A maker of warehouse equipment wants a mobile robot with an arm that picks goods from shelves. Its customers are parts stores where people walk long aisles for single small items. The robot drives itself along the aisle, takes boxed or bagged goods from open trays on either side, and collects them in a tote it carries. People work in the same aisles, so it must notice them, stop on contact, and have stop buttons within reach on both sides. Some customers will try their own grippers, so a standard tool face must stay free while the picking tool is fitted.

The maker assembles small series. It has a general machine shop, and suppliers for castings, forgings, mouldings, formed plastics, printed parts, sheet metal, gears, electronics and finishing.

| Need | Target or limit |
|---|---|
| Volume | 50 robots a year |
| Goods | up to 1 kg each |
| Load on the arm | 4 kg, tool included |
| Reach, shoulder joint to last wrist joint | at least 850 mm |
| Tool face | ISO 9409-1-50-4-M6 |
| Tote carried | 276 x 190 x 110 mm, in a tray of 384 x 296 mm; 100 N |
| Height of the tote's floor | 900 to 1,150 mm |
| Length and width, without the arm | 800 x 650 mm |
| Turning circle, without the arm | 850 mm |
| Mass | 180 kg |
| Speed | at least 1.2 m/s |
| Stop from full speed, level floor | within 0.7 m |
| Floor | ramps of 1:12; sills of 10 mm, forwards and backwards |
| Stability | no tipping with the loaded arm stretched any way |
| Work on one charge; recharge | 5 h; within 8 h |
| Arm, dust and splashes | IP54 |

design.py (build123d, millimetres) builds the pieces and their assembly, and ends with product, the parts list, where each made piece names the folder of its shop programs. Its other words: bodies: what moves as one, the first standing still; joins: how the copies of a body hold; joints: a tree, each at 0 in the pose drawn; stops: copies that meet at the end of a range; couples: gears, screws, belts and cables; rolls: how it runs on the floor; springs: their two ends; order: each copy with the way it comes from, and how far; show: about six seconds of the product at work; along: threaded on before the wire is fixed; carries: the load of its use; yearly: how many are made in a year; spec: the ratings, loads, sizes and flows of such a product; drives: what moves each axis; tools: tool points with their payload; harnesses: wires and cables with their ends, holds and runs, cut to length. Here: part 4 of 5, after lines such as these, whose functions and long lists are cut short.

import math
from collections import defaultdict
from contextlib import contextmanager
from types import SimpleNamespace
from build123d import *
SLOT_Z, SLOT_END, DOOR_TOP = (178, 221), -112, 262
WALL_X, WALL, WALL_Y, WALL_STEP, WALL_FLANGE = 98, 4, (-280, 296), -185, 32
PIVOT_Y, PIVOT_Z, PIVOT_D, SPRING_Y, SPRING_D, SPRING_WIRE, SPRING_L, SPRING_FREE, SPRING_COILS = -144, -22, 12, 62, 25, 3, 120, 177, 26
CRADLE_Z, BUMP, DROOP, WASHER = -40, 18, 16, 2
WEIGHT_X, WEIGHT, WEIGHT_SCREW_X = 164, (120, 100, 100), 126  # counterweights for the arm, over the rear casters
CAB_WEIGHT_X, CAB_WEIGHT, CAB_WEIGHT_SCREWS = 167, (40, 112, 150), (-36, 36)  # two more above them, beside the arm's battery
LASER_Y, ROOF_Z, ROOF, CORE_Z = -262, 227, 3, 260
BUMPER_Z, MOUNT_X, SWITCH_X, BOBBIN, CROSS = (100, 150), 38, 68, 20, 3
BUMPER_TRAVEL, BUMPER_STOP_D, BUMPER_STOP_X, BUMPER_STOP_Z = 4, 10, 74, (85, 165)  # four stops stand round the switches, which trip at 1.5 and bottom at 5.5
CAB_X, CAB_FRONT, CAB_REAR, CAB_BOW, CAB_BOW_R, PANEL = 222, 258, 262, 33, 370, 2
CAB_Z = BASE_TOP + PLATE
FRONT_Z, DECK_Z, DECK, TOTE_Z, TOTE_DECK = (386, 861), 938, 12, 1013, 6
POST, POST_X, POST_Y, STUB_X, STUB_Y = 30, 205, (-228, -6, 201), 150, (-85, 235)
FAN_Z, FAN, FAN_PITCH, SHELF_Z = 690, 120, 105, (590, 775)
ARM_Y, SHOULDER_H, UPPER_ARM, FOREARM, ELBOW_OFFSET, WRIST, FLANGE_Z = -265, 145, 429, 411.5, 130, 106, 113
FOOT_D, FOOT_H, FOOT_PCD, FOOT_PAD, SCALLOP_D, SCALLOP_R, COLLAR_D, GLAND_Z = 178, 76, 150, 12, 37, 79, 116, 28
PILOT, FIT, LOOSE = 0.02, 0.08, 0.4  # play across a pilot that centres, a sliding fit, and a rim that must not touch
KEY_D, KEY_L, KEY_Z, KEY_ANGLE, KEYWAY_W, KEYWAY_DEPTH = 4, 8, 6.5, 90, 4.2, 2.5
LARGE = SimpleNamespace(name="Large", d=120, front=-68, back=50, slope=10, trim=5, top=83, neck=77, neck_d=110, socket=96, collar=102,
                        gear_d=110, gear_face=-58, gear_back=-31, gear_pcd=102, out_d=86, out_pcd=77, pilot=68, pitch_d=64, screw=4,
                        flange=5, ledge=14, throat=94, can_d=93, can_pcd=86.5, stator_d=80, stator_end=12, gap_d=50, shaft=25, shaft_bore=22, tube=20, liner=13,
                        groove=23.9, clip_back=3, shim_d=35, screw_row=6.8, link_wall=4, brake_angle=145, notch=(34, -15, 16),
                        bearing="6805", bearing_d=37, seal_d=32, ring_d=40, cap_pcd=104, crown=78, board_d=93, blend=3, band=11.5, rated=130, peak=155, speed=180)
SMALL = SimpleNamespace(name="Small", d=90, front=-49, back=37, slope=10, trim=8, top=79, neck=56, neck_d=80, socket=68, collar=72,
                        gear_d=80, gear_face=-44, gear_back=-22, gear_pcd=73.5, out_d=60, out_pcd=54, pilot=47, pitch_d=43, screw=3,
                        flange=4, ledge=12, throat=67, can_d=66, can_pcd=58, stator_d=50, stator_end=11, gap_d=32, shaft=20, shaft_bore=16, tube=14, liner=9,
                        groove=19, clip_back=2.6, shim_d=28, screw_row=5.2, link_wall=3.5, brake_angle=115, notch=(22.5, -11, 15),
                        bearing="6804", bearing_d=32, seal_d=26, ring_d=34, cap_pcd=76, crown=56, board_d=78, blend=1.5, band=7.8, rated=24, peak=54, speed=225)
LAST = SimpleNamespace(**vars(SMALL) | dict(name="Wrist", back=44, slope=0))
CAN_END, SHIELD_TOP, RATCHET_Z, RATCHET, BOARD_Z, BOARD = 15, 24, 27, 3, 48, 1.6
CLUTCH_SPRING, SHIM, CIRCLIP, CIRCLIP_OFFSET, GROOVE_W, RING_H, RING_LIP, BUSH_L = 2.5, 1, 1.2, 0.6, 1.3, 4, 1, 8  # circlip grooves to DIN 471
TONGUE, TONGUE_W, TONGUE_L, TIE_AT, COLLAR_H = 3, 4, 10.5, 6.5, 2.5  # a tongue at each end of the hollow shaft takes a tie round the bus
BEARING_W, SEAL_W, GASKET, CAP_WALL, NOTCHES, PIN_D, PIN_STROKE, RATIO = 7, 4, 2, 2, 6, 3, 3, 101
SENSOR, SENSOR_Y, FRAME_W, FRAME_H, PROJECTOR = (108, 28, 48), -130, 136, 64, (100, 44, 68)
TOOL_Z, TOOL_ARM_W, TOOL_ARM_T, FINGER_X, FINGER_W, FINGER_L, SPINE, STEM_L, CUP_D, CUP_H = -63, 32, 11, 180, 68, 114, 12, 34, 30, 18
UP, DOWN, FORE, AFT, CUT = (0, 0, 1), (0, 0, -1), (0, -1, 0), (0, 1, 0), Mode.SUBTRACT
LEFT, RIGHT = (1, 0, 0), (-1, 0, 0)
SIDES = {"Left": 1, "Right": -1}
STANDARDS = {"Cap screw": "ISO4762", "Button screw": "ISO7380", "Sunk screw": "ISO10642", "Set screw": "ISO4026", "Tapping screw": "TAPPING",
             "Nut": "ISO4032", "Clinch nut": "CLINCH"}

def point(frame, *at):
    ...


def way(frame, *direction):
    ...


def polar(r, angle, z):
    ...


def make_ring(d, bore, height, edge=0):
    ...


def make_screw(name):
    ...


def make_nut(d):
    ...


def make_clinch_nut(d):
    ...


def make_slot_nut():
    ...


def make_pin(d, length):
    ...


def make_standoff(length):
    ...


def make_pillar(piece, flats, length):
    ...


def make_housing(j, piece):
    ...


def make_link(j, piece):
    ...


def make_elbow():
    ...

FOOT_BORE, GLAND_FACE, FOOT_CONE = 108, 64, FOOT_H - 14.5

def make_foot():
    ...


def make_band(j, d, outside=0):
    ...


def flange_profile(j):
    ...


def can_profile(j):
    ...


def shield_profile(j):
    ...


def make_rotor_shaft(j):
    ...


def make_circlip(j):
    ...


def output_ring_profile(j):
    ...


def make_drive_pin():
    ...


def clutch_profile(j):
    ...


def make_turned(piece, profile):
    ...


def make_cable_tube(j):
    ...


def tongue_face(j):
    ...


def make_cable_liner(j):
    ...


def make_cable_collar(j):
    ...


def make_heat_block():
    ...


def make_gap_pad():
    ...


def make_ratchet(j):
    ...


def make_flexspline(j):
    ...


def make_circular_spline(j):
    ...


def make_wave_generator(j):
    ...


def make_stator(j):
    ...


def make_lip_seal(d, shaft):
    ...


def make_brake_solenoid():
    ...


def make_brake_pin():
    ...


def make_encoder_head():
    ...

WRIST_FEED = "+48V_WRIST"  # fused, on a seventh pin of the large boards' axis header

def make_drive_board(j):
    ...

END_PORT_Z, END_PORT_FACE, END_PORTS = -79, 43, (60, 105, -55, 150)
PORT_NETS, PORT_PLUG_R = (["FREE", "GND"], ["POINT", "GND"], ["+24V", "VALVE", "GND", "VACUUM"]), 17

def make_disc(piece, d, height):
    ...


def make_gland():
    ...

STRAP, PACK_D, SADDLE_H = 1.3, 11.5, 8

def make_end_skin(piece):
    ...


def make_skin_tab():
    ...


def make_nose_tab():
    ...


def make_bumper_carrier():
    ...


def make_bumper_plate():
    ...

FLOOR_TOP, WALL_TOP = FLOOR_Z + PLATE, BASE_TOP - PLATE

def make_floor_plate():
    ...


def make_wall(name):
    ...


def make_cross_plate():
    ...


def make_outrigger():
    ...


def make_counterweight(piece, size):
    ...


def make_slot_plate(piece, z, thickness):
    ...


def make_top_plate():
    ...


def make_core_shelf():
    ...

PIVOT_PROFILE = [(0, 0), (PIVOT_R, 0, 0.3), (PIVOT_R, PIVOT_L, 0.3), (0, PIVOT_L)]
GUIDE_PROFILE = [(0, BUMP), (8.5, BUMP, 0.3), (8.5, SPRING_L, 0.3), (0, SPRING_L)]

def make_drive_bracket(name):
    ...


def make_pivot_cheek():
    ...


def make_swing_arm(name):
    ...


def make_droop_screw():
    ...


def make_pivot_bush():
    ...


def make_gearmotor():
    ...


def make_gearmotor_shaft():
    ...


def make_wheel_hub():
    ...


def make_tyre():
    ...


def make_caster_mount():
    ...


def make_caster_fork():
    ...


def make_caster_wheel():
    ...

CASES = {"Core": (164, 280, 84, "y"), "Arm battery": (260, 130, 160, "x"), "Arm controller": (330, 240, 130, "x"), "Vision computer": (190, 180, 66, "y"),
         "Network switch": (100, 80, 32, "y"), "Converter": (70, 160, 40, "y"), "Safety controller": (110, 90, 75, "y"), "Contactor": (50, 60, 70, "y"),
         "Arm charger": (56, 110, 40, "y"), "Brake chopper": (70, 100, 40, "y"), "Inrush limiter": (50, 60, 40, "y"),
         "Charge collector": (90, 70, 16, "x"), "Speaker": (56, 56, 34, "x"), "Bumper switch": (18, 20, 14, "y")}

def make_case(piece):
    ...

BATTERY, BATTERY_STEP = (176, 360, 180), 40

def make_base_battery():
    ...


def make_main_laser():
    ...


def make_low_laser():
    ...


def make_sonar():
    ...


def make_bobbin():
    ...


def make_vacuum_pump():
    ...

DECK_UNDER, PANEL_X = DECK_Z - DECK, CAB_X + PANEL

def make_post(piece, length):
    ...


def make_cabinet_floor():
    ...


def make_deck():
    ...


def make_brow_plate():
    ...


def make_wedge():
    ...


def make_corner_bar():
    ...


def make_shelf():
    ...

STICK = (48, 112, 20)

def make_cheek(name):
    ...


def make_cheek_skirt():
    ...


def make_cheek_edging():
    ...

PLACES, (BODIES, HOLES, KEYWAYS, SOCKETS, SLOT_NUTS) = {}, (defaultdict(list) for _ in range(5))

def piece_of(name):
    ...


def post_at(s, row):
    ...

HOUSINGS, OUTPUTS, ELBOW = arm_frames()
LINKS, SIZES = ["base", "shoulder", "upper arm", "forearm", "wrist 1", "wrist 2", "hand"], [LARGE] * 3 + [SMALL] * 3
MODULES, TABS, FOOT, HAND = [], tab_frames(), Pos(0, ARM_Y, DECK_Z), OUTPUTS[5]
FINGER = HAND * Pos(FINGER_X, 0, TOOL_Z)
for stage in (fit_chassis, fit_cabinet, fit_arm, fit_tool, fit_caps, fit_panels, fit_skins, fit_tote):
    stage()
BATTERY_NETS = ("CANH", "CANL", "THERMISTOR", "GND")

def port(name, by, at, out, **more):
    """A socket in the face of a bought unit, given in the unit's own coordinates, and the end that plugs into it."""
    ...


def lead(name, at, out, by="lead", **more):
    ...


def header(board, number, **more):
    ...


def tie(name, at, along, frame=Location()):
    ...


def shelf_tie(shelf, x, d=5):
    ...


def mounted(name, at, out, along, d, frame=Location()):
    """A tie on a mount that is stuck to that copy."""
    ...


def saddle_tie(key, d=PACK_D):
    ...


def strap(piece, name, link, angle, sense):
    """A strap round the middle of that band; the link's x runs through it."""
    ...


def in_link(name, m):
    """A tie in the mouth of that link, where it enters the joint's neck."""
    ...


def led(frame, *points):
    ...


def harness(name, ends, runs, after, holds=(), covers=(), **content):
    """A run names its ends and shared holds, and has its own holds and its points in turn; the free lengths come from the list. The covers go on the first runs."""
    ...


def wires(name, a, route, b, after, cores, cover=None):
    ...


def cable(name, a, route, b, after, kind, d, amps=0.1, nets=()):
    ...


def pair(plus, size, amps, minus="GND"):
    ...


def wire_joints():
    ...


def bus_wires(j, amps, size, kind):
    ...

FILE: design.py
def wire_bus():
    def to_neck(m):
        r = m.j.board_d / 2
        over = [(r - 19, -1, 74), (r - 6, 0, 62), (r - 6, 0, 44), (r + 9, 0, 30)] if m.j is LARGE else [(r - 16, -1, 73), (r - 8, 0, 60), (r - 9, 0, 36), (r - 3, 0, 26), (r - 1, 0, 12)]
        return led(m.at, *over)

    def threaded(m):
        return header(m.board, 2, fitted_in_place=True)

    def clamps(m, d):
        at = (tongue_face(m.j) - 0.2 - d / 2, 0, TIE_AT)
        return {"board": tie(m.collar, at, DOWN, PLACES[m.collar] * Pos(0, 0, BOARD + COLLAR_H)), "output": tie(m.liner, at, UP, PLACES[m.liner] * Rot(0, 180, 0))}

    def cores(j, amps, size):
        return [[net, f"a.{pin}", f"b.{pin}", *rest] for pin, (net, *rest) in enumerate(bus_wires(j, amps, size, "PTFE flex"), 1)]

    def through(k, m, d, onward, end, wired):
        """From a joint's board through its hollow shaft. It is tied in while the module is on the bench, and plugged on when the next piece is there."""
        runs = [["output", *onward, "b"], ["a", *led(m.at, (-10, 0, BOARD_Z + 25)), "board"], ["board", *led(m.at, (0, 0, 0)), "output"]]
        harness(f"bus {k}", {"a": threaded(m), "b": end}, runs, m.collar, clamps(m, d), ["twisted"], wires=wired)

    m1, m2, m3, m4, m5, m6 = MODULES
    gland = {"by": "Gland-1", "at": point(FOOT, 0, GLAND_FACE + 8, GLAND_Z), "along": list(AFT)}
    feed = [(0, -60, DECK_Z + GLAND_Z), (10, 10, 880), shelf_tie(2, 25), shelf_tie(1, 25), (15, -10, 520)]
    harness("bus 1", {"a": threaded(m1), "b": port("Inrush limiter-1", "Mini-Fit 2x3", (0, 14, CASES["Inrush limiter"][2]), UP)},
            [["gland", *feed, "b"], ["a", *led(m1.at, (-10, 0, BOARD_Z + 25)), "board"], ["board", *led(m1.at, (0, 0, 0), (0, 0, -85)), *led(FOOT, (0, 15, GLAND_Z + 4)), "gland"]],
            "@shoulder", {"gland": gland, "board": clamps(m1, 4.6)["board"]}, ["twisted, in a sleeve"], wires=cores(LARGE, 12, "AWG18"))
    through(2, m2, 4.6, [*led(m1.at, (57, 0, 12)), *to_neck(m1)[::-1]], header(m1.board, 1, after="@J2 module"), cores(LARGE, 12, "AWG18"))
    harness("bus 3", {"a": header(m2.board, 1), "b": header(m3.board, 1, after="@J3 module")}, [["a", *to_neck(m2), in_link("Upper arm-1", m3), *to_neck(m3)[::-1], "b"]],
            "Upper arm-1", covers=["twisted"], wires=cores(LARGE, 12, "AWG18"))
    fused = cores(SMALL, 6.3, "AWG20")
    fused[0][:2] = f"{WRIST_FEED}>+48V", "a.7"
    through(4, m3, 3, [*led(ELBOW, (4, 0, 25), (45, 0, 5)), in_link("Forearm-1", m4) | {"after": "@forearm"}, *to_neck(m4)[-2::-1]], header(m4.board, 1, after="@J4 module"), fused)
    through(5, m4, 3, to_neck(m5)[::-1], header(m5.board, 1, after="@J5 module"), cores(SMALL, 5.3, "AWG20"))
    through(6, m5, 3, to_neck(m6)[::-1], header(m6.board, 1, after="@J6 module"), cores(SMALL, 2.8, "AWG20"))
    through(7, m6, 2.8, led(HAND, (6, 0, -67), *(polar(16, angle, -68) for angle in (-20, -80, -140)), (-6, 0, -71)), header("Tool board-1", 1), cores(SMALL, 0.3, "AWG22"))
    for k, (name, nets, angle) in enumerate(zip(("Wrist button-1", "Wrist button-2", "Tool socket-1"), PORT_NETS, END_PORTS)):
        wires(name.lower().replace("-", " "), lead(name, (0, 0, -10), DOWN, pitch=0.9), led(HAND, polar(14, angle, END_PORT_Z + 6), polar(16, angle + 60, END_PORT_Z + 8), polar(19, angle + 25, END_PORT_Z + 3)),
              header("Tool board-1", k + 2, keyed="label", fitted_in_place=True), "Tool socket-1",
              [(net, f"AWG26 PTFE {colour}", 0.05) for net, colour in zip(nets, ("brown", "white", "blue", "black"))])

def wire_base():
    core, after = "Core-1", "@main laser"

    def front(by, x, z):
        return port(core, by, (x, -CASES["Core"][1] / 2, z), FORE)

    def at_door(by, x):
        ends = port(core, by, (x, CASES["Core"][1] / 2, 36), AFT), port("Base battery-1", by, (x, BATTERY[1] / 2 - BATTERY_STEP, BATTERY[2] - 14), AFT)
        return ends[0], [(x, 305, 292), (x, 320, 265), (x, 305, 237)], ends[1]

    wires("base battery", *at_door("SB50", 45), after, pair("+24V", "10 mm2 silicone", 40))
    cable("base battery data", *at_door("Micro-Fit 2x2", -45), after, "4x0.14 cable", 3.8, 0.02, BATTERY_NETS)
    wires("charger", front("XT60", -55, 22), [(-55, -90, 275), (-50, -125, 200), (-15, -135, 105)], lead("Charge collector-1", (0, 0, 0), DOWN), after, pair("CHARGE", "AWG12 silicone", 25))
    cable("main laser", front("M12 8", 0, 62), [(0, -125, 328)], port("Main laser-1", "M12 8", (0, 53, 85), AFT), after, "8x0.25 screened cable", 6, 0.35)
    cable("low laser", front("Micro-Fit 2x3", 55, 22), [(55, -90, 275), (75, -130, 200), mounted("Left wall-1", (WALL_X - WALL, -155, 135), RIGHT, (0, -1, -2), 4.5), (50, -215, 95)],
          lead("Low laser-1", (0, 20, 32), AFT), after, "6x0.14 screened cable", 4.5, 0.13)
    for k, (side, s) in enumerate(SIDES.items(), 1):
        def flank(by, y):
            return port(core, by, (s * CASES["Core"][0] / 2, y, 57), (s, 0, 0))

        name, motor = side.lower(), f"Gearmotor-{k}"
        # Each channel runs through a contact of the upper switch and then one of the lower, so either switch opens both
        ends = {"core": front("Micro-Fit 2x2", s * 30, 62), **{row: port(f"Bumper switch-{2 * k - n}", "Micro-Fit 2x2", (0, 0, 0), DOWN) for n, row in enumerate(("upper", "lower"))}}
        loops = [[f"{channel}{stage}", a, b, f"AWG24 {colour}", 0.02] for channel, pin, colour in (("A", 1, "brown"), ("B", 3, "white")) for stage, a, b in (
            ("_OUT", f"core.{pin}", f"upper.{pin}"), ("_LINK", f"upper.{pin + 1}", f"lower.{pin}"), ("_BACK", f"lower.{pin + 1}", f"core.{pin + 1}"))]
        fork = mounted(f"{side} wall-1", (s * (WALL_X - WALL), -205, sum(BUMPER_Z) / 2), (-s, 0, 0), FORE, 3.6)
        harness(f"{name} bumper", ends, [["core", (s * 30, -110, 315), (s * 32, -160, 240), (s * 60, -165, 160), "fork"], ["fork", "upper"], ["fork", "lower"]],
                after, {"fork": fork}, ["sleeve"], wires=loops)
        wires(f"{name} speaker", front("Micro-Fit 2x1", s * 62, 62), [(s * 68, -110, 315), (s * 84, -170, 255)], lead(f"Speaker-{k}", (-s * 22, 28, 17), AFT), after, pair("SOUND", "AWG22", 0.8), "twisted")
        cable(f"{name} wheel motor", flank("Mini-Fit 2x3", -10), [(s * 135, 92, 325), (s * 153, 45, 338)], port(motor, "Mini-Fit 2x3", (178, 0, -17), LEFT), after,
              "5x1.0 flex cable", 7, (8, 8, 8, 0.4, 0.4), ("U", "V", "W", "BRAKE", "GND"))
        cable(f"{name} wheel encoder", flank("Micro-Fit 2x5", -35), [(s * 125, 68, 325), (s * 135, 32, 345)], port(motor, "Micro-Fit 2x5", (178, 0, -43), LEFT), after,
              "9x0.14 screened flex cable", 5.7, 0.05, ("+5V", "GND", "A", "A-", "B", "B-", "HALL_U", "HALL_V", "HALL_W"))
        cable(f"{name} sonar", flank("Micro-Fit 2x2", 85), [(s * 122, 210, 315), (s * 118, 275, 275)], lead(f"Sonar-{k}", (28, 0, -20), LEFT), after, "4x0.14 cable", 3.8, 0.05, ("+12V", "GND", "PING", "ECHO"))
        wires(f"{name} light disc", flank("Micro-Fit 2x1", 35), [(s * 150, 135, 305), (s * 190, 60, 260)], header(f"Light board-{k}", 1), after, pair("+24V", "AWG24", 0.07), "twisted")


def wire_cabinet():
    def top(name, by, x, y):
        return port(f"{name}-1", by, (x, y, CASES[name][2]), UP)

    def rear(name, by, x, z):
        return port(f"{name}-1", by, (x, CASES[name][1] / 2, z), AFT)

    def front(name, by, x, z):
        return port(f"{name}-1", by, (x, -CASES[name][1] / 2, z), FORE)

    after, twin, channels = "@vision computer shelf", ("+24V", "GND"), ("A1", "A2", "B1", "B2")
    wires("arm battery", front("Arm battery", "SB50", -75, 135), [(-80, 60, 525), (-95, -25, 560), (-100, -45, 625)], front("Arm controller", "SB50", -95, 70), after, pair("+48V", "6 mm2 silicone", 12))
    cable("arm battery data", front("Arm battery", "Micro-Fit 2x2", -75, 100), [(-72, 70, 495), (-75, -15, 555), (-78, -20, 605)], front("Arm controller", "Micro-Fit 2x2", -78, 30), after, "4x0.14 cable", 3.8, 0.02, BATTERY_NETS)
    wires("charger supply", top("Core", "Mini-Fit 2x2", -45, -45), [(-55, 62, 450), (-105, 55, 500), (-150, 50, 475)], top("Arm charger", "Mini-Fit 2x2", 0, -30), after, 2 * pair("+24V", "AWG16", 3.8), "twisted")
    wires("arm charger", top("Arm charger", "XT90", 0, 10), [(-155, 82, 490), (-130, 70, 520), (-112, 95, 523)], port("Arm battery-1", "XT90", (-110, -65, 140), FORE), after, pair("+48V", "6 mm2 silicone", 3.1))
    wires("converter", top("Core", "Mini-Fit 2x1", 45, -45), [(55, 60, 450), (120, 0, 505), (158, -100, 500)], top("Converter", "Mini-Fit 2x1", 18, 0), after, pair("+24V", "AWG16", 6))
    cable("keypad", top("Core", "Micro-Fit 2x2", 10, -45), [(8, 55, 470), shelf_tie(1, 0, 3.8), shelf_tie(2, 0, 3.8), (0, 40, 870), (0, 160, 935), mounted("Deck-1", (0, 232, DECK_Z), UP, AFT, 3.8), (0, 300, 955)],
          lead("Keypad-1", (0, 0, -8), DOWN), "Keypad-1", "4x0.14 cable", 3.8, 0.02, ("ON", "OFF", "RELEASE", "GND"))
    first, second = ([port(f"Contactor-{k}", "Mini-Fit 2x3", (-8, y, CASES["Contactor"][2]), UP) for y in (-14, 14)] for k in (1, 2))
    for name, a, route, b in (("contactor", front("Arm controller", "Mini-Fit 2x3", -30, 30), [(-30, -40, 615), (-55, -130, 580), (-76, -164, 520)], first[0]),
                              ("contactor link", first[1], [(-76, -100, 505)], second[0]),
                              ("limiter", second[1], [(-65, -36, 500), (-25, -42, 510), (10, -55, 480)], top("Inrush limiter", "Mini-Fit 2x3", 0, -14))):
        wires(name, a, route, b, after, bus_wires(LARGE, 12, "AWG18", "silicone"), "twisted")
    wires("brake chopper", port("Inrush limiter-1", "XT60", (25, 14, 26), LEFT), [(95, -22, 420), (150, 15, 480), (160, 40, 475)], top("Brake chopper", "XT60", 0, -30), after, pair("+48V", "2.5 mm2", 2))
    for k, y, route in ((1, -30, [(-38, -170, 500)]), (2, 0, [(-35, -150, 502), (-50, -105, 512), (-52, -60, 495)])):
        cable(f"contactor {k} coil", top("Safety controller", "Micro-Fit 2x2", -40, y), route, port(f"Contactor-{k}", "Micro-Fit 2x2", (15, 0, CASES["Contactor"][2]), UP), after,
              "4x0.25 cable", 4.5, (0.2, 0.2, 0.02, 0.02), (f"COIL{k}", f"RETURN{k}", f"TEST{k}", f"MIRROR{k}"))
    cable("safety supply", top("Converter", "Micro-Fit 2x1", -18, -60), [(110, -190, 490), (75, -190, 505)], top("Safety controller", "Micro-Fit 2x1", 40, -30), after, "2x0.5 cable", 4.8, 0.4, twin)
    cable("arm safety", top("Safety controller", "Micro-Fit 2x4", -40, 30), [(-35, -115, 520), (-58, -30, 612)], front("Arm controller", "Micro-Fit 2x4", -60, 30), after, "7x0.25 cable", 5.9, 0.05, (*channels, "READY", "GND", "REMOTE_ON"))
    cable("base safety", top("Safety controller", "Micro-Fit 2x2", 40, 30), [(58, -100, 505), (55, 0, 480), (45, 40, 420)], top("Core", "Micro-Fit 2x2", 45, -70), after, "4x0.25 cable", 4.5, 0.05, channels)
    cable("computer supply", top("Converter", "Micro-Fit 2x1", -18, 60), [(115, -40, 510), shelf_tie(1, 100), (80, -15, 700), (-10, -20, 790)], front("Vision computer", "Micro-Fit 2x1", 55, 35), after, "2x0.5 cable", 4.8, 2.5, twin)
    cable("switch supply", top("Converter", "Micro-Fit 2x1", 18, 60), [(155, -40, 510), shelf_tie(1, 125), (140, 0, 740), (143, 10, 790)], front("Network switch", "Micro-Fit 2x1", 38, 20), after, "2x0.5 cable", 4.8, 0.2, twin)
    for name, x, route, b in (("computer", -36, [(60, -15, 805), (10, -50, 825), (-38, -15, 815)], front("Vision computer", "RJ45", 30, 35)),
                              ("controller", 8, [(115, -10, 785), (135, -50, 735), (148, -30, 688)], front("Arm controller", "RJ45", 150, 90)),
                              ("base", -14, [(91, -10, 785), (88, -40, 680), (70, -15, 540), (10, 90, 460)], top("Core", "RJ45", 0, -10))):
        cable(f"{name} network", front("Network switch", "RJ45", x, 20), route, b, after, "Cat6 patch cable", 5.5)
    cable("aerial", top("Core", "SMA", -25, -70), [(-15, 35, 470), shelf_tie(1, 75, 2.8), (120, -5, 680), mounted("Post-2", (POST_X + PANEL - POST / 2, POST_Y[1] - 9, 830), RIGHT, UP, 2.8), (160, 60, 900), (155, 180, 940), (180, 215, 962)],
          lead("Aerial-1", (0, 0, -9), DOWN), "@rear panel", "coax", 2.8)
    cable("hand stick", top("Safety controller", "Micro-Fit 2x3", 14, 30), [(45, -90, 535), shelf_tie(1, 50), shelf_tie(2, 50), (60, -15, 930), (78, -90, 992), (110, -121, 1013), (140, -128, 1015)],
          lead("Hand stick-1", (0, STICK[1] / 2, 12), AFT), "Hand stick-1", "6x0.25 cable", 5, 0.05, (*channels, "KEYS", "GND"))
    for k, (side, s) in enumerate(SIDES.items(), 1):
        name = side.lower()
        cable(f"{name} side laser", top("Core", "M12 8", s * 40, -10), [(s * 60, 108, 445), (s * 150, 125, 462), (s * 203, 130, 520), (s * 203, 132, 610), (s * 184, 135, 695)], lead(f"Side laser-{k}", (0, 0, 0), DOWN), f"@{name} side panel", "8x0.25 screened cable", 6, 0.17)
        wires(f"{name} fan", top("Converter", "Micro-Fit 2x1", s * 18, 30), [(140 + s * 25, -100, 490), (s * 170, -115, 535), (s * 206, -122, 570)], lead(f"Fan-{k}", (-FAN / 2, 0, 15), RIGHT), f"@{name} vent panel", pair("+24V", "AWG24", 0.13), "twisted")
        cable(f"{name} stop button", top("Safety controller", "Micro-Fit 2x2", s * 14, 0), [(15 + s * 40, -150, 530), (s * 130, -20, 545), 
              *(mounted(post_at(s, 1), (s * (POST_X - 7), POST_Y[1] + POST / 2, z), AFT, UP, 4.5) for z in (640, 800)), (s * 160, 0, 900), (s * 150, -30, 950)],
              port(f"Stop contacts-{k}", "Micro-Fit 2x2", (0, 0, 40), UP), after, "4x0.25 cable", 4.5, 0.02, channels)
    cable("pump", top("Converter", "Micro-Fit 2x1", 18, -60), [(140, -205, 510), (0, -215, 535), (-120, -190, 505)], lead("Vacuum pump-1", (0, -50, 62), UP), after, "2x0.5 cable", 4.8, 1.7, twin)
    cable("pump control", front("Arm controller", "Micro-Fit 2x1", -150, 30), [(-152, -40, 612), (-150, -135, 540)], lead("Vacuum pump-1", (0, -25, 62), UP), after, "2x0.25 cable", 3.8, 0.02, ("RUN", "GND"))
    return front("Vision computer", "RJ45", -20, 35), top("Converter", "Micro-Fit 2x1", -18, 0)


def wire_dress_pack(data, supply):
    """The wrist sensor's two cables and the vacuum hose, tied along the outside of the arm."""
    (m1, m2, m3, m4, m5, m6), valve = HOUSINGS, "Vacuum valve-1"
    ends = {"computer": data, "converter": supply, "pump": lead("Vacuum pump-1", (0, 45, 102), UP, "fitting"), "valve": lead(valve, (18, 0, -34), LEFT, "fitting"),
            "data": port("Sensor head-1", "M8 4", (SENSOR[0] / 2, 20.5, 3), LEFT, exit=way(m6, *UP)),
            "supply": port("Sensor head-1", "M8 4", (SENSOR[0] / 2, 10.5, -10), LEFT, exit=way(m6, *UP))}
    holds = {"shelf": shelf_tie(1, -125, 11), "riser": {"at": [-80, -5, 880], "along": list(UP)}, "fork": {"at": point(m6, 74, -112, 48), "along": way(m6, 1, 0, -3), "body": LINKS[5]},
             "shoulder": strap("Large strap", "Large band-1", m2, 158, 1), "elbow": strap("Large strap", "Large band-2", m3, 0, -1), "wrist": saddle_tie("wrist")}
    lower = [(-40, 15, 945), saddle_tie("deck"), (45, -125, 975), (75, -170, 1035), (135, -190, 1055), (180, -170, 1085), (140, -140, 1115), (65, -165, 1100),
             saddle_tie("shoulder"), *led(m2, (-25, -72, -25), (-70, -55, 0), (-45, -62, 30), (10, -68, 28))]
    upper = [*led(m2, (UPPER_ARM, -72, -25), (UPPER_ARM + 25, -70, -100)), *led(ELBOW, (-60, -10, -60), (-10, -5, -78)), strap("Small strap", "Small band-1", ELBOW, -100, 1),
             saddle_tie("forearm"), *led(m4, (0, -52, 45), (-55, -35, 110), (-130, -35, 100), (-155, -55, 10))]
    runs = [["shoulder", *led(m2, (UPPER_ARM / 2, -52, 14)), "elbow"],
            ["wrist", *led(HAND, (85, -5, 5), (115, -50, -20), (80, -105, -60), (50, -80, -115), (100, -50, -135), (130, -15, -110)), "valve"],
            ["pump", (-135, -50, 535), "shelf"], ["converter", (105, -110, 530), (-60, -50, 535), "shelf"], ["shelf", (-120, -10, 740), "riser"], ["computer", (-88, 10, 820), "riser"],
            ["riser", *lower, "shoulder"], ["elbow", *upper, "wrist"], ["fork", "data"], ["fork", "supply"],
            ["wrist", *led(m6, (-60, -55, 4)), saddle_tie("sensor", PACK_D - 1), *led(m6, (-48, -95, 82), (0, -100, 98), (48, -108, 82)), "fork"]]
    harness("dress pack", ends, runs, "@wrist sensor", holds, ["conduit 14"], cables=[
        {"kind": "black Cat5e robot cable", "colour": "black", "d": 5.5, "from": "computer", "to": "data", "amps": 0.1}, {"kind": "black PU hose 6x4", "colour": "black", "d": 6, "from": "pump", "to": "valve"},
        {"kind": "2x0.5 robot cable", "colour": "black", "d": 5, "from": "converter", "to": "supply", "cores": [["+24V", "1", "1", "brown", 0.5], ["GND", "2", "3", "blue", 0.5]]}])
    cable("cup hose", lead(valve, (18, 0, -16), LEFT, "fitting"), led(FINGER, (-60, 0, -30), (-46, 0, -75), (-40, 0, -120)), lead("Cup holder-1", (-13, 0, 9 - STEM_L), RIGHT, "fitting"), "@tool", "PU hose 4x2.5 black", 4, 0)
    cable("valve", lead("Tool socket-1", (0, 0, 6), UP, "M8 4"), led(HAND, (62, -78, -95), (70, -50, -140), (68, -12, -146)), lead(valve, (0, 0, -58), DOWN), "@tool flange",
          "4x0.25 cable", 4, 0.05, PORT_NETS[2])


wire_joints()
wire_bus()
wire_base()
wire_dress_pack(*wire_cabinet())


# ======== Parts list
SHEET_AL, BAR_AL, CAST_AL, MILD, SHAFT_STEEL, NYLON = "aluminium 5052-H32", "aluminium 6061-T6", "aluminium A356", "mild steel S235", "steel C45", "PA12"
WHITE, PALE, GREY, DARK, BLACK, IVORY = "#e2e2e6 paint", "#d9dade plastic", "#c4c6c9 plastic", "#3c3c3c paint", "#161616 plastic", "#e6e4d8 plastic"
BRIGHT = ("Cap screw M3x25", "Cap screw M3x30", "Cap screw M10x50")  # on the caps and the foot
SILVER, ZINC, FROSTED = "aluminium", "zinc steel", "#c9cad6 plastic"


def made(folder, material, finish):
    return {"folder": folder, "material": material, "finish": finish}


def bought(name, material=None, finish=None, grams=None, **more):
    return {"bought": name, **({"material": material, "finish": finish, "grams": grams} if material else {}), **more}


def thread(d, pitch, z0, z1, male=True):
    return {"male": male, "d": d, "pitch": pitch, "from": [0, 0, z0], "to": [0, 0, z1]}


PIECES = {
    "Floor plate": made("floor_plate", SHEET_AL, "black paint"),
    "Left wall": made("left_wall", SHEET_AL, "black paint"),
    "Right wall": made("right_wall", SHEET_AL, "black paint"),
    "Cross plate": made("cross_plate", MILD, "black paint"),
    "Bumper stop": made("bumper_stop", "free-cutting steel 11SMnPb30", ZINC),
    "Core shelf": made("core_shelf", SHEET_AL, SILVER),
    "Outrigger": made("outrigger", MILD, "black paint"),
    "Counterweight": made("counterweight", MILD, "black paint"),
    "Cabinet weight": made("cabinet_weight", MILD, "black paint"),
    "Left drive bracket": made("left_drive_bracket", MILD, ZINC),
    "Pivot pin": made("pivot_pin", SHAFT_STEEL, "blackened steel"),
    "Pivot cheek": made("pivot_cheek", BAR_AL, SILVER),
    "Wall strut": made("wall_strut", BAR_AL, SILVER),
    "Left swing arm": made("left_swing_arm", MILD, ZINC),
    "Wheel spring": made("wheel_spring", "spring steel", "blackened steel"),
    "Spring guide": made("spring_guide", "free-cutting steel 11SMnPb30", ZINC),
    "Right drive bracket": made("right_drive_bracket", MILD, ZINC),
    "Right swing arm": made("right_swing_arm", MILD, ZINC),
    "Bumper": made("bumper", "ABS", PALE),
    "Bumper carrier": made("bumper_carrier", "ABS", BLACK),
    "Bumper plate": made("bumper_plate", MILD, "black paint"),
    "Slot floor": made("slot_floor", SHEET_AL, "black paint"),
    "Top plate": made("top_plate", SHEET_AL, SILVER),
    "Skin tab": made("skin_tab", "galvanised steel DX51D", ZINC),
    "Nose tab": made("nose_tab", "galvanised steel DX51D", ZINC),
    "Slot roof": made("slot_roof", SHEET_AL, "black paint"),
    "Roof pillar": made("roof_pillar", BAR_AL, SILVER),
    "Cabinet floor": made("cabinet_floor", SHEET_AL, WHITE),
    "Post": made("post", "aluminium 6063-T6", SILVER),
    "Deck": made("deck", BAR_AL, WHITE),
    "Brow plate": made("brow_plate", BAR_AL, WHITE),
    "Wedge": made("wedge", BAR_AL, WHITE),
    "Corner bar": made("corner_bar", BAR_AL, WHITE),
    "Short post": made("short_post", "aluminium 6063-T6", SILVER),
    "Left cheek": made("left_cheek", NYLON, WHITE),
    "Cheek skirt": made("cheek_skirt", "rubber EPDM", "black rubber"),
    "Cheek edging": made("cheek_edging", "rubber EPDM", "black rubber"),
    "Right cheek": made("right_cheek", NYLON, WHITE),
    "Shelf": made("shelf", SHEET_AL, SILVER),
    "Foot": made("foot", BAR_AL, "#8f9296 paint"),
    "Shoulder housing": made("shoulder_housing", CAST_AL, DARK),
    "Large housing": made("large_housing", CAST_AL, DARK),
    "Large motor can": made("large_motor_can", BAR_AL, SILVER),
    "Large rotor shaft": made("large_rotor_shaft", SHAFT_STEEL, "steel"),
    "Large end shield": made("large_end_shield", BAR_AL, SILVER),
    "Large clutch ring": made("large_clutch_ring", "phosphor bronze", "bronze"),
    "Large ratchet": made("large_ratchet", "wear steel 450 HB", "steel"),
    "Large output flange": made("large_output_flange", "aluminium 7075-T6", SILVER),
    "Large cable liner": made("large_cable_liner", NYLON, IVORY),
    "Large cable tube": made("large_cable_tube", "stainless steel 304", "stainless steel"),
    "Heat block": made("heat_block", BAR_AL, SILVER),
    "Large drive board": made("large_drive_board", "FR4", "green plastic"),
    "Large cable collar": made("large_cable_collar", NYLON, IVORY),
    "Collar band": made("collar_band", "silicone", "#b8babd plastic"),
    "Shoulder band": made("shoulder_band", "silicone", "#b8babd plastic"),
    "Upper arm": made("upper_arm", CAST_AL, DARK),
    "Large band": made("large_band", "silicone", "black rubber"),
    "Elbow": made("elbow", CAST_AL, "#8f9296 paint"),
    "Forearm": made("forearm", CAST_AL, DARK),
    "Small band": made("small_band", "silicone", "black rubber"),
    "Small housing": made("small_housing", CAST_AL, DARK),
    "Wrist housing": made("wrist_housing", CAST_AL, DARK),
    "Small motor can": made("small_motor_can", BAR_AL, SILVER),
    "Small rotor shaft": made("small_rotor_shaft", SHAFT_STEEL, "steel"),
    "Small end shield": made("small_end_shield", BAR_AL, SILVER),
    "Small clutch ring": made("small_clutch_ring", "phosphor bronze", "bronze"),
    "Small ratchet": made("small_ratchet", "wear steel 450 HB", "steel"),
    "Small output flange": made("small_output_flange", "aluminium 7075-T6", SILVER),
    "Small cable liner": made("small_cable_liner", NYLON, IVORY),
    "Small cable tube": made("small_cable_tube", "stainless steel 304", "stainless steel"),
    "Small drive board": made("small_drive_board", "FR4", "green plastic"),
    "Small cable collar": made("small_cable_collar", NYLON, IVORY),
    "End module": made("end_module", BAR_AL, SILVER),
    "Tool arm": made("tool_arm", BAR_AL, "#1c1c1e paint"),
    "Finger cap": made("finger_cap", NYLON, IVORY),
    "Finger plate": made("finger_plate", SHEET_AL, SILVER),
    "Finger spine": made("finger_spine", BAR_AL, "#1c1c1e paint"),
    "Finger shell": made("finger_shell", NYLON, IVORY),
    "Tool flange": made("tool_flange", BAR_AL, SILVER),
    "Tool board": made("tool_board", "FR4", "green plastic"),
    "Light ring": made("light_ring", "acrylic", "#b9c4f5 plastic"),
    "Large trim ring": made("large_trim_ring", SHEET_AL, SILVER),
    "Large gasket": made("large_gasket", "foam", "black rubber"),
    "Large cap": made("large_cap", NYLON, "#474747 paint"),
    "Small trim ring": made("small_trim_ring", SHEET_AL, SILVER),
    "Small gasket": made("small_gasket", "foam", "black rubber"),
    "Small cap": made("small_cap", NYLON, "#474747 paint"),
    "Wrist gasket": made("wrist_gasket", "foam", "black rubber"),
    "Wrist cap": made("wrist_cap", NYLON, "#474747 paint"),
    "Sensor plate": made("sensor_plate", SHEET_AL, SILVER),
    "Sensor frame": made("sensor_frame", NYLON, IVORY),
    "Tote deck": made("tote_deck", SHEET_AL, WHITE),
    "Side panel": made("side_panel", SHEET_AL, WHITE),
    "Laser guard": made("laser_guard", NYLON, WHITE),
    "Pod spacer": made("pod_spacer", BAR_AL, SILVER),
    "Left pod": made("left_pod", SHEET_AL, WHITE),
    "Right pod": made("right_pod", SHEET_AL, WHITE),
    "Rear panel": made("rear_panel", SHEET_AL, WHITE),
    "Long edge seal": made("long_edge_seal", "rubber EPDM", "black rubber"),
    "Short edge seal": made("short_edge_seal", "rubber EPDM", "black rubber"),
    "Front panel": made("front_panel", SHEET_AL, "#d2d3d8 paint"),
    "Rail": made("rail", MILD, WHITE),
    "Vent panel": made("vent_panel", SHEET_AL, WHITE),
    "Louvre": made("louvre", NYLON, WHITE),
    "Nose": made("nose", "ABS", PALE),
    "Skin peg": made("skin_peg", NYLON, IVORY),
    "Rear skin": made("rear_skin", "ABS", PALE),
    "Door strike": made("door_strike", "galvanised steel DX51D", ZINC),
    "Battery door": made("battery_door", "ABS", PALE),
    "Left skin": made("left_skin", "ABS", GREY),
    "Light bezel": made("light_bezel", NYLON, "#77797d paint"),
    "Light board": made("light_board", "FR4", "green plastic"),
    "Light disc": made("light_disc", "acrylic", "#ececf4 plastic"),
    "Hatch": made("hatch", "ABS", GREY),
    "Right skin": made("right_skin", "ABS", GREY),
    "Tote guide": made("tote_guide", "galvanised steel DX51D", ZINC),
    "Screen clip": made("screen_clip", "galvanised steel DX51D", ZINC),
    "Side screen": made("side_screen", "acrylic", FROSTED),
    "Rear screen": made("rear_screen", "acrylic", FROSTED),
    "Front screen": made("front_screen", "acrylic", FROSTED),
    "Charge collector": bought("docking charge collector 30 V 25 A", "PA6", BLACK, 250),
    "Low laser": bought("laser scanner 24 V 3 W, 4 m", "PC", BLACK, 130),
    "Bumper switch": bought("plunger switch, 2 NC, opens after 1 mm, overtravel 4 mm", "PBT-GF30", BLACK, 12),
    "Core": bought("mobile base core 24 V: computer, gyroscope, wheel amplifiers, switched and fused outlets", "aluminium", SILVER, 4200),
    "Caster mount": bought("sprung swivel caster 75, 100 kg", "steel", "blackened steel", 450),
    "Caster fork": bought("sprung swivel caster 75, 100 kg", "steel", "blackened steel", 280),
    "Caster wheel": bought("sprung swivel caster 75, 100 kg", "PA6", BLACK, 110),
    "Sonar": bought("sonar pair 12 V", "ABS", BLACK, 70),
    "Pivot bush": bought("flanged plain bush 12 x 14 x 7", "sintered bronze", "bronze", 3),
    "Pivot shim": bought("shim washer DIN 988 12 x 18 x 1", "steel", "steel", 1.1),
    "Gearmotor": bought("brushless right-angle gear motor 24 V 200 W, 25:1, with spring brake of 1 N m, encoder and Hall sensors", "aluminium", "black paint", 3000),
    "Gearmotor shaft": bought("brushless right-angle gear motor 24 V 200 W, 25:1, with spring brake of 1 N m, encoder and Hall sensors", "steel", "steel", 220),
    "Washer M6": bought("washer ISO 7094 M6", "steel", ZINC, 5),
    "Washer M8": bought("washer ISO 7093 M8", "steel", ZINC, 6),
    "Droop screw": bought("shoulder screw ISO 7379 8 x 40, M6", "steel", "blackened steel", 23, threads=[thread(6, 1, -40, -51)]),
    "Wheel hub": bought("foam-filled drive wheel 200 x 50, bore 17", "aluminium", SILVER, 650),
    "Tyre": bought("foam-filled drive wheel 200 x 50, bore 17", "rubber", "#6d7078 plastic", 650),
    "Rubber mount": bought("waisted rubber mount 20 x 20, waist 12, 40 Shore A, 12 N/mm, M6 stud and M6 socket", "rubber NR", "black rubber", 18, threads=[thread(6, 1, BOBBIN, BOBBIN + 15)]),
    "Base battery": bought("LiFePO4 battery 24 V 72 Ah with protection, 50 A fuse, thermistor and data port", "ABS", BLACK, 19000),
    "Main laser": bought("safety laser scanner 24 V 8 W, 250 degrees, 15 m", "aluminium", BLACK, 1200),
    "Speaker": bought("speaker 8 ohm 5 W", "ABS", BLACK, 110),
    "Arm battery": bought("LiFePO4 battery 48 V 20 Ah with protection, 30 A fuse, thermistor and data port", "ABS", BLACK, 9000),
    "Converter": bought("DC converter 22-30 V to 24 V 200 W, 4 A fused outlets", "aluminium", SILVER, 600),
    "Safety controller": bought("two-channel safety controller 24 V with two delayed outputs, a signal output and contactor monitoring", "PC", "#e8b818 plastic", 450),
    "Contactor": bought("DC contactor module 48 V 50 A, two poles, mirror contact, coil 24 V, bus looped through", "PBT-GF30", BLACK, 380),
    "Inrush limiter": bought("DC inrush limiter 48 V 30 A, 10 ohm bypassed after 0.1 s, bus looped through", "PBT-GF30", BLACK, 120),
    "Arm charger": bought("LiFePO4 charger 24 V to 48 V 150 W, fused", "aluminium", SILVER, 400),
    "Brake chopper": bought("brake chopper with resistor, on at 60 V, 1500 W for 1 s", "aluminium", SILVER, 300),
    "Vacuum pump": bought("diaphragm vacuum pump 24 V 40 W with run input, filter and rubber mounts", "aluminium", SILVER, 1500),
    "Arm controller": bought("arm controller 48 V DC, 1300 W peak, slow 12 A fuse, 24 V remote on input", "steel", "#55585c paint", 8000),
    "Slot nut": bought("T-slot nut M6, slot 8, with sprung ball", "steel", ZINC, 9, threads=[thread(6, 1, -0.5, -7, False)]),
    "Vision computer": bought("fanless vision computer 24 V 60 W", "aluminium", "#2a2a2c paint", 2300),
    "Network switch": bought("network switch 24 V 4 W, 5 ports", "steel", "#55585c paint", 280),
    "Gland": bought("cable gland M16 x 1.5 for 4 to 8 mm", "PA6", BLACK, 8, threads=[thread(16, 1.5, 0, -8)]),
    "Dowel": bought("ISO2338 6x16"),
    "Key dowel": bought("ISO2338 4x8"),
    "Small drive pin": bought("pull dowel DIN 7979 4 m6 x 10", "steel", "steel", 0.8),
    "6805 outer ring": bought("BEARING 6805"),
    "6805 inner ring": bought("BEARING 6805"),
    "Large stator": bought("frameless brushless motor 80 x 30, 48 V 540 W, 1.7 N m", "steel", "copper", 615),
    "Large rotor": bought("frameless brushless motor 80 x 30, 48 V 540 W, 1.7 N m", "steel", "steel", 175),
    "Large bearing spring": bought("wave spring washer for bearing 6805, free height 2, 50 N at 1", "spring steel", "blackened steel", 1),
    "Standoff": bought("hexagon standoff M3 x 24, stud 14", "steel", ZINC, 4, threads=[thread(3, 0.5, 0, -14), thread(3, 0.5, 24, 16, False)]),
    "Large clutch spring": bought("nested wave spring washer 25 x 32, 4 turns, free height 4.5, 450 N at 2.5", "spring steel", "blackened steel", 4),
    "Large clutch washer": bought("shim washer DIN 988 25 x 35 x 1", "steel", "steel", 3.7),
    "Large circlip": bought("circlip DIN 471 25 x 1.2", "spring steel", "blackened steel", 1.9, flexible=True),
    "Large tube bush": bought("high-speed polymer plain bush 20 x 22 x 8, 4 m/s", "PPS-GF40", BLACK, 0.8),
    "Large motor encoder ring": bought("incremental magnetic encoder ring, bore 25", "aluminium", BLACK, 12),
    "Brake solenoid": bought("pull solenoid 12 V 1.5 W with sprung catch pin", "steel", "blue paint", 8),
    "Brake pin": bought("pull solenoid 12 V 1.5 W with sprung catch pin", "steel", "steel", 1.5),
    "Encoder head": bought("two-track magnetic encoder read head 3.3 V", "PBT-GF30", BLACK, 3),
    "Large shaft seal": bought("lip seal 25 x 32 x 4", "rubber NBR", "black rubber", 2),
    "Large wave generator": bought("strain wave reducer size 25, 100:1, 140 N m mean, 369 N m shock, hollow, with crossed roller bearing", "steel", "steel", 140),
    "Large flexspline": bought("strain wave reducer size 25, 100:1, 140 N m mean, 369 N m shock, hollow, with crossed roller bearing", "steel", "steel", 620),
    "Large circular spline": bought("strain wave reducer size 25, 100:1, 140 N m mean, 369 N m shock, hollow, with crossed roller bearing", "steel", "steel", 560),
    "Large output seal": bought("lip seal 102 x 110 x 4", "rubber NBR", "black rubber", 7),
    "Large output encoder ring": bought("absolute magnetic encoder ring, bore 20", "aluminium", BLACK, 15),
    "Gap pad": bought("self-adhesive insulating thermal gap pad 20 x 20 x 1, 3 W/mK", "silicone", GREY, 1),
    "6804 outer ring": bought("BEARING 6804"),
    "6804 inner ring": bought("BEARING 6804"),
    "Small stator": bought("frameless brushless motor 50 x 20, 48 V 120 W, 0.32 N m", "steel", "copper", 130),
    "Small rotor": bought("frameless brushless motor 50 x 20, 48 V 120 W, 0.32 N m", "steel", "steel", 40),
    "Small bearing spring": bought("wave spring washer for bearing 6804, free height 2, 40 N at 1", "spring steel", "blackened steel", 1),
    "Small clutch spring": bought("nested wave spring washer 20 x 27, 2 turns, free height 4.5, 125 N at 2.5", "spring steel", "blackened steel", 2),
    "Small clutch washer": bought("shim washer DIN 988 20 x 28 x 1", "steel", "steel", 2.4),
    "Small circlip": bought("circlip DIN 471 20 x 1.2", "spring steel", "blackened steel", 1.3, flexible=True),
    "Small tube bush": bought("high-speed polymer plain bush 14 x 16 x 8, 4 m/s", "PPS-GF40", BLACK, 0.6),
    "Small motor encoder ring": bought("incremental magnetic encoder ring, bore 20", "aluminium", BLACK, 8),
    "Small shaft seal": bought("lip seal 20 x 26 x 4", "rubber NBR", "black rubber", 2),
    "Small wave generator": bought("strain wave reducer size 17, 100:1, hollow, with crossed roller bearing", "steel", "steel", 55),
    "Small flexspline": bought("strain wave reducer size 17, 100:1, hollow, with crossed roller bearing", "steel", "steel", 230),
    "Small circular spline": bought("strain wave reducer size 17, 100:1, hollow, with crossed roller bearing", "steel", "steel", 180),
    "Small output seal": bought("lip seal 72 x 80 x 4", "rubber NBR", "black rubber", 5),
    "Small output encoder ring": bought("absolute magnetic encoder ring, bore 14", "aluminium", BLACK, 10),
    "Vacuum valve": bought("3/2 vacuum solenoid valve 24 V 1 W, cup open to the pump at rest and to the vent under current, with pressure switch", "PBT-GF30", "#1c2038 plastic", 70),
    "Vent filter": bought("sintered filter silencer M5", "brass", "brass", 2, threads=[thread(5, 0.8, 0, -4)]),
    "Cup holder": bought("suction cup holder M6, side port, M5 cup thread", "brass", "chrome", 25, threads=[thread(6, 1, 0, 10), thread(5, 0.8, -STEM_L, 6 - STEM_L, False)]),
    "Suction cup": bought("bellows suction cup 30, M5", "silicone", IVORY, 6, threads=[thread(5, 0.8, 0, 5)]),
    "Wrist button": bought("push button M8 x 1, with leads", "PA6", BLACK, 3, threads=[thread(8, 1, 0, -10)]),
    "Tool socket": bought("M8 panel socket, 4 poles, with leads", "brass", "chrome", 6, threads=[thread(8, 1, 0, -10)]),
    "Blanking plug": bought("blanking plug M8 x 1", "PA6", BLACK, 1, threads=[thread(8, 1, 0, -10)]),
    "Board spacer": bought("spacer 3.2 x 6 x 3", "PA6", IVORY, 0.1),
    "Flange spacer": bought("steel spacer 3.2 x 6 x 4", "steel", ZINC, 0.6),
    "Flange dowel": bought("ISO2338 3x12"),
    "Sensor head": bought("3D vision sensor 24 V 12 W", "aluminium", "#cfc6b0 paint", 260),
    "Sensor window": bought("3D vision sensor 24 V 12 W", "glass", BLACK, 2),
    "Sensor processor": bought("3D sensor processor 24 V", "aluminium", "#1c1c1e paint", 330),
    "Keypad": bought("membrane keypad, three keys, with lead", "PC", BLACK, 6),
    "Side laser": bought("laser scanner 24 V 4 W, 270 degrees", "PC", BLACK, 250),
    "Stop collar": bought("emergency stop button 40, for a 22 hole", "PA6", BLACK, 20, threads=[thread(22, 1, -2, -16)]),
    "Stop head": bought("emergency stop button 40, for a 22 hole", "PA6", "#c8201c plastic", 15),
    "Stop contacts": bought("contact block, 2 NC, with ring nut", "PA6", BLACK, 30, threads=[thread(22, 1, 0, 15, False)]),
    "Aerial": bought("Wi-Fi aerial with bulkhead stud", "ABS", BLACK, 20, threads=[thread(6, 0.75, 0, -9)]),
    "Aerial nut": bought("bulkhead nut M6 x 0.75", "brass", "brass", 1, threads=[thread(6, 0.75, 0, 3, False)]),
    "Latch": bought("quarter-turn latch", "zinc", "#2a2a2c paint", 45),
    "Latch handle": bought("quarter-turn latch", "steel", "#2a2a2c paint", 40),
    "Latch hook": bought("hook cam 46 for a quarter-turn latch", "steel", ZINC, 28),
    "Rail plug": bought("ribbed tube plug 35 x 15", "LDPE", BLACK, 4),
    "Fan": bought("fan 120 x 25, 24 V 3 W, with finger guard", "PBT-GF30", BLACK, 150),
    "Magnet": bought("MAGNET 16x4"),
    "Tray": bought("tray 384 x 296 x 38", "PP", "#2a2fb4 plastic", 450),
    "Tote": bought("tote 276 x 190 x 110", "PP", "#2a2fb4 plastic", 400),
    "Hand stick": bought("robot hand stick with stop button", "ABS", BLACK, 130),
    "Stick collar": bought("robot hand stick with stop button", "ABS", "#e8b818 plastic", 8),
    "Stick button": bought("robot hand stick with stop button", "ABS", "#c8301c plastic", 12),
    "Tie mount": bought("adhesive cable tie mount 12 x 10", "PA6", BLACK, 0.5),
    "Tie saddle": bought("screw-down cable tie saddle 14 x 12", "PA6", BLACK, 1),
    "Large strap": bought("conduit clip with strap for a tube of 112", "PA6", BLACK, 3, flexible=True),
    "Small strap": bought("stand-off cable clip with strap for a tube of 82", "PA6", BLACK, 3, flexible=True),
}
for piece in dict.fromkeys(map(piece_of, PLACES)):
    kind, _, size = piece.rpartition(" ")
    entry = PIECES.setdefault(piece, bought(f"{STANDARDS.get(kind)} {size}") | ({"finish": ZINC} if kind == "Button screw" or piece in BRIGHT else {}))
    for h in HOLES[piece]:
        if h.tap:
            entry.setdefault("threads", []).append({"male": False, "d": h.tap, "pitch": h.pitch, "from": h.at, "to": list(Vector(h.at) + Vector(h.along) * h.thread)})


def copies(piece, shape):
    return [at * shape for name, at in PLACES.items() if piece_of(name) == piece]


if __name__ == "__main__":
    assembly = Compound(children=[
        *copies("Floor plate", make_floor_plate()),  # Floor plate
        *copies("Charge collector", make_case("Charge collector")),  # Charge collector
        *copies("Button screw M4x8", make_screw("Button screw M4x8")),  # Button screw M4x8
        *copies("Low laser", make_low_laser()),  # Low laser
        *copies("Left wall", make_wall("Left")),  # Left wall
        *copies("Right wall", make_wall("Right")),  # Right wall
        *copies("Sunk screw M4x10", make_screw("Sunk screw M4x10")),  # Sunk screw M4x10
        *copies("Cross plate", make_cross_plate()),  # Cross plate
        *copies("Clinch nut M5", make_clinch_nut(5)),  # Clinch nut M5
        *copies("Button screw M5x10", make_screw("Button screw M5x10")),  # Button screw M5x10
        *copies("Bumper switch", make_case("Bumper switch")),  # Bumper switch
        *copies("Bumper stop", make_disc("Bumper stop", BUMPER_STOP_D, BOBBIN - BUMPER_TRAVEL)),  # Bumper stop
        *copies("Cap screw M3x6", make_screw("Cap screw M3x6")),  # Cap screw M3x6
        *copies("Core shelf", make_core_shelf()),  # Core shelf
        *copies("Core", make_case("Core")),  # Core
        *copies("Clinch nut M4", make_clinch_nut(4)),  # Clinch nut M4
        *copies("Outrigger", make_outrigger()),  # Outrigger
        *copies("Counterweight", make_counterweight("Counterweight", WEIGHT)),  # Counterweight
        *copies("Cabinet weight", make_counterweight("Cabinet weight", CAB_WEIGHT)),  # Cabinet weight
        *copies("Clinch nut M6", make_clinch_nut(6)),  # Clinch nut M6
        *copies("Cap screw M6x14", make_screw("Cap screw M6x14")),  # Cap screw M6x14
        *copies("Caster mount", make_caster_mount()),  # Caster mount
        *copies("Caster fork", make_caster_fork()),  # Caster fork
        *copies("Caster wheel", make_caster_wheel()),  # Caster wheel
        *copies("Cap screw M6x12", make_screw("Cap screw M6x12")),  # Cap screw M6x12
        *copies("Sonar", make_sonar()),  # Sonar
        *copies("Cap screw M4x35", make_screw("Cap screw M4x35")),  # Cap screw M4x35
        *copies("Left drive bracket", make_drive_bracket("Left")),  # Left drive bracket
        *copies("Pivot pin", make_turned("Pivot pin", PIVOT_PROFILE)),  # Pivot pin
        *copies("Pivot cheek", make_pivot_cheek()),  # Pivot cheek
        *copies("Button screw M4x30", make_screw("Button screw M4x30")),  # Button screw M4x30
        *copies("Wall strut", make_pillar("Wall strut", 13, 2 * (WALL_X - WALL))),  # Wall strut
        *copies("Nut M10", make_nut(10)),  # Nut M10
        *copies("Left swing arm", make_swing_arm("Left")),  # Left swing arm
        *copies("Pivot bush", make_pivot_bush()),  # Pivot bush
        *copies("Pivot shim", make_ring(18, PIVOT_D + 0.1, SHIM)),  # Pivot shim
        *copies("Gearmotor", make_gearmotor()),  # Gearmotor
        *copies("Gearmotor shaft", make_gearmotor_shaft()),  # Gearmotor shaft
        *copies("Washer M6", make_ring(22, 6.6, WASHER)),  # Washer M6
        *copies("Button screw M6x12", make_screw("Button screw M6x12")),  # Button screw M6x12
        *copies("Wheel spring", make_ring(SPRING_D, SPRING_D - 2 * SPRING_WIRE, SPRING_L)),  # Wheel spring
        *copies("Spring guide", make_turned("Spring guide", GUIDE_PROFILE)),  # Spring guide
        *copies("Washer M8", make_ring(24, 8.4, WASHER)),  # Washer M8
        *copies("Droop screw", make_droop_screw()),  # Droop screw
        *copies("Wheel hub", make_wheel_hub()),  # Wheel hub
        *copies("Tyre", make_tyre()),  # Tyre
        *copies("Cap screw M6x16", make_screw("Cap screw M6x16")),  # Cap screw M6x16
        *copies("Right drive bracket", make_drive_bracket("Right")),  # Right drive bracket
        *copies("Right swing arm", make_swing_arm("Right")),  # Right swing arm
        *copies("Bumper", make_end_skin("Bumper")),  # Bumper
        *copies("Bumper carrier", make_bumper_carrier()),  # Bumper carrier
        *copies("Bumper plate", make_bumper_plate()),  # Bumper plate
        *copies("Rubber mount", make_bobbin()),  # Rubber mount
        *copies("Button screw M6x8", make_screw("Button screw M6x8")),  # Button screw M6x8
        *copies("Button screw M6x10", make_screw("Button screw M6x10")),  # Button screw M6x10
        *copies("Slot floor", make_slot_plate("Slot floor", SLOT_Z[0], ROOF)),  # Slot floor
        *copies("Base battery", make_base_battery()),  # Base battery
        *copies("Top plate", make_top_plate()),  # Top plate
        *copies("Skin tab", make_skin_tab()),  # Skin tab
        *copies("Nose tab", make_nose_tab()),  # Nose tab
        *copies("Button screw M4x6", make_screw("Button screw M4x6")),  # Button screw M4x6
        *copies("Sunk screw M6x16", make_screw("Sunk screw M6x16")),  # Sunk screw M6x16
        *copies("Slot roof", make_slot_plate("Slot roof", ROOF_Z, ROOF)),  # Slot roof
        *copies("Main laser", make_main_laser()),  # Main laser
        *copies("Button screw M5x8", make_screw("Button screw M5x8")),  # Button screw M5x8
        *copies("Speaker", make_case("Speaker")),  # Speaker
        *copies("Roof pillar", make_pillar("Roof pillar", 13, WALL_TOP - ROOF_Z - ROOF)),  # Roof pillar
        *copies("Cabinet floor", make_cabinet_floor()),  # Cabinet floor
        *copies("Post", make_post("Post", DECK_UNDER - CAB_Z)),  # Post
        *copies("Sunk screw M6x20", make_screw("Sunk screw M6x20")),  # Sunk screw M6x20
        *copies("Arm battery", make_case("Arm battery")),  # Arm battery
        *copies("Converter", make_case("Converter")),  # Converter
        *copies("Safety controller", make_case("Safety controller")),  # Safety controller
        *copies("Contactor", make_case("Contactor")),  # Contactor
        *copies("Inrush limiter", make_case("Inrush limiter")),  # Inrush limiter
        *copies("Arm charger", make_case("Arm charger")),  # Arm charger
        *copies("Brake chopper", make_case("Brake chopper")),  # Brake chopper
        *copies("Vacuum pump", make_vacuum_pump()),  # Vacuum pump
        *copies("Deck", make_deck()),  # Deck
        *copies("Brow plate", make_brow_plate()),  # Brow plate
        *copies("Sunk screw M6x25", make_screw("Sunk screw M6x25")),  # Sunk screw M6x25
        *copies("Wedge", make_wedge()),  # Wedge
        *copies("Button screw M8x16", make_screw("Button screw M8x16")),  # Button screw M8x16

        *copies("Corner bar", make_corner_bar()),  # Corner bar
        *copies("Button screw M8x25", make_screw("Button screw M8x25")),  # Button screw M8x25
        *copies("Short post", make_post("Short post", TOTE_Z - TOTE_DECK - DECK_Z)),  # Short post
        *copies("Cap screw M6x25", make_screw("Cap screw M6x25")),  # Cap screw M6x25
        *copies("Left cheek", make_cheek("Left")),  # Left cheek
        *copies("Cheek skirt", make_cheek_skirt()),  # Cheek skirt
        *copies("Cheek edging", make_cheek_edging()),  # Cheek edging
        *copies("Tapping screw 3.5x22", make_screw("Tapping screw 3.5x22")),  # Tapping screw 3.5x22
        *copies("Right cheek", make_cheek("Right")),  # Right cheek
        *copies("Shelf", make_shelf()),  # Shelf
        *copies("Arm controller", make_case("Arm controller")),  # Arm controller
        *copies("Slot nut", make_slot_nut()),  # Slot nut
        *copies("Vision computer", make_case("Vision computer")),  # Vision computer
        *copies("Network switch", make_case("Network switch")),  # Network switch
        *copies("Foot", make_foot()),  # Foot
        *copies("Shoulder housing", make_housing(LARGE, "Shoulder housing")),  # Shoulder housing
        *copies("Gland", make_gland()),  # Gland
        *copies("Dowel", make_pin(6, 16)),  # Dowel
        *copies("Key dowel", make_pin(KEY_D, KEY_L)),  # Key dowel
        *copies("Small drive pin", make_drive_pin()),  # Small drive pin
        *copies("Cap screw M10x50", make_screw("Cap screw M10x50")),  # Cap screw M10x50
        *copies("Large housing", make_housing(LARGE, "Large housing")),  # Large housing
        *copies("Large motor can", make_turned("Large motor can", can_profile(LARGE))),  # Large motor can
        *copies("6805 outer ring", make_ring(LARGE.bearing_d, LARGE.shaft + 3.9, BEARING_W, 0.3)),  # 6805 outer ring
        *copies("6805 inner ring", make_ring(LARGE.shaft + 3.8, LARGE.shaft, BEARING_W)),  # 6805 inner ring
        *copies("Large stator", make_stator(LARGE)),  # Large stator
        *copies("Large rotor shaft", make_rotor_shaft(LARGE)),  # Large rotor shaft
        *copies("Large rotor", make_ring(LARGE.gap_d, LARGE.shaft + 3.05, LARGE.stator_end - LARGE.gear_back - 15)),  # Large rotor
        *copies("Large bearing spring", make_ring(LARGE.bearing_d - 0.4, LARGE.bearing_d - 6, 1)),  # Large bearing spring
        *copies("Large end shield", make_turned("Large end shield", shield_profile(LARGE))),  # Large end shield
        *copies("Standoff", make_standoff(BOARD_Z - SHIELD_TOP)),  # Standoff
        *copies("Large clutch ring", make_turned("Large clutch ring", clutch_profile(LARGE))),  # Large clutch ring
        *copies("Large ratchet", make_ratchet(LARGE)),  # Large ratchet
        *copies("Large clutch spring", make_ring(LARGE.shaft + 7, LARGE.shaft + 0.3, CLUTCH_SPRING)),  # Large clutch spring
        *copies("Large clutch washer", make_ring(LARGE.shim_d, LARGE.shaft + 0.15, SHIM)),  # Large clutch washer
        *copies("Large circlip", make_circlip(LARGE)),  # Large circlip
        *copies("Large tube bush", make_ring(LARGE.shaft_bore, LARGE.tube + FIT, BUSH_L, 0.3)),  # Large tube bush
        *copies("Large motor encoder ring", make_ring(LARGE.ring_d, LARGE.shaft + 0.04, RING_H, 0.3)),  # Large motor encoder ring
        *copies("Brake solenoid", make_brake_solenoid()),  # Brake solenoid
        *copies("Brake pin", make_brake_pin()),  # Brake pin
        *copies("Encoder head", make_encoder_head()),  # Encoder head
        *copies("Cap screw M2.5x6", make_screw("Cap screw M2.5x6")),  # Cap screw M2.5x6
        *copies("Large shaft seal", make_lip_seal(LARGE.seal_d, LARGE.shaft)),  # Large shaft seal
        *copies("Large wave generator", make_wave_generator(LARGE)),  # Large wave generator
        *copies("Set screw M4x5", make_screw("Set screw M4x5")),  # Set screw M4x5
        *copies("Large flexspline", make_flexspline(LARGE)),  # Large flexspline
        *copies("Large circular spline", make_circular_spline(LARGE)),  # Large circular spline
        *copies("Large output seal", make_lip_seal(LARGE.gear_d, LARGE.collar)),  # Large output seal
        *copies("Large output flange", make_turned("Large output flange", flange_profile(LARGE))),  # Large output flange
        *copies("Large cable liner", make_cable_liner(LARGE)),  # Large cable liner
        *copies("Large cable tube", make_cable_tube(LARGE)),  # Large cable tube
        *copies("Cap screw M4x20", make_screw("Cap screw M4x20")),  # Cap screw M4x20
        *copies("Large output encoder ring", make_turned("Large output encoder ring", output_ring_profile(LARGE))),  # Large output encoder ring
        *copies("Heat block", make_heat_block()),  # Heat block
        *copies("Cap screw M3x8", make_screw("Cap screw M3x8")),  # Cap screw M3x8
        *copies("Gap pad", make_gap_pad()),  # Gap pad
        *copies("Large drive board", make_drive_board(LARGE)),  # Large drive board
        *copies("Large cable collar", make_cable_collar(LARGE)),  # Large cable collar
        *copies("Sunk screw M4x20", make_screw("Sunk screw M4x20")),  # Sunk screw M4x20
        *copies("Collar band", make_band(LARGE, COLLAR_D)),  # Collar band
        *copies("Sunk screw M4x16", make_screw("Sunk screw M4x16")),  # Sunk screw M4x16
        *copies("Shoulder band", make_band(LARGE, LARGE.neck_d, LARGE.d)),  # Shoulder band
        *copies("Upper arm", make_link(LARGE, "Upper arm")),  # Upper arm
        *copies("Large band", make_band(LARGE, LARGE.neck_d)),  # Large band
        *copies("Elbow", make_elbow()),  # Elbow
        *copies("Forearm", make_link(SMALL, "Forearm")),  # Forearm
        *copies("Sunk screw M3x12", make_screw("Sunk screw M3x12")),  # Sunk screw M3x12
        *copies("Small band", make_band(SMALL, SMALL.neck_d)),  # Small band
        *copies("Small housing", make_housing(SMALL, "Small housing")),  # Small housing
        *copies("Wrist housing", make_housing(LAST, "Wrist housing")),  # Wrist housing
        *copies("Small motor can", make_turned("Small motor can", can_profile(SMALL))),  # Small motor can
        *copies("6804 outer ring", make_ring(SMALL.bearing_d, SMALL.shaft + 3.9, BEARING_W, 0.3)),  # 6804 outer ring
        *copies("6804 inner ring", make_ring(SMALL.shaft + 3.8, SMALL.shaft, BEARING_W)),  # 6804 inner ring
        *copies("Small stator", make_stator(SMALL)),  # Small stator
        *copies("Small rotor shaft", make_rotor_shaft(SMALL)),  # Small rotor shaft
        *copies("Small rotor", make_ring(SMALL.gap_d, SMALL.shaft + 3.05, SMALL.stator_end - SMALL.gear_back - 15)),  # Small rotor
        *copies("Small bearing spring", make_ring(SMALL.bearing_d - 0.4, SMALL.bearing_d - 6, 1)),  # Small bearing spring
        *copies("Small end shield", make_turned("Small end shield", shield_profile(SMALL))),  # Small end shield
        *copies("Small clutch ring", make_turned("Small clutch ring", clutch_profile(SMALL))),  # Small clutch ring
        *copies("Small ratchet", make_ratchet(SMALL)),  # Small ratchet
        *copies("Small clutch spring", make_ring(SMALL.shaft + 7, SMALL.shaft + 0.3, CLUTCH_SPRING)),  # Small clutch spring
        *copies("Small clutch washer", make_ring(SMALL.shim_d, SMALL.shaft + 0.15, SHIM)),  # Small clutch washer
        *copies("Small circlip", make_circlip(SMALL)),  # Small circlip
        *copies("Small tube bush", make_ring(SMALL.shaft_bore, SMALL.tube + FIT, BUSH_L, 0.3)),  # Small tube bush
        *copies("Small motor encoder ring", make_ring(SMALL.ring_d, SMALL.shaft + 0.04, RING_H, 0.3)),  # Small motor encoder ring
        *copies("Small shaft seal", make_lip_seal(SMALL.seal_d, SMALL.shaft)),  # Small shaft seal
        *copies("Small wave generator", make_wave_generator(SMALL)),  # Small wave generator
        *copies("Small flexspline", make_flexspline(SMALL)),  # Small flexspline
        *copies("Small circular spline", make_circular_spline(SMALL)),  # Small circular spline
        *copies("Cap screw M3x30", make_screw("Cap screw M3x30")),  # Cap screw M3x30
        *copies("Small output seal", make_lip_seal(SMALL.gear_d, SMALL.collar)),  # Small output seal
        *copies("Small output flange", make_turned("Small output flange", flange_profile(SMALL))),  # Small output flange
        *copies("Small cable liner", make_cable_liner(SMALL)),  # Small cable liner
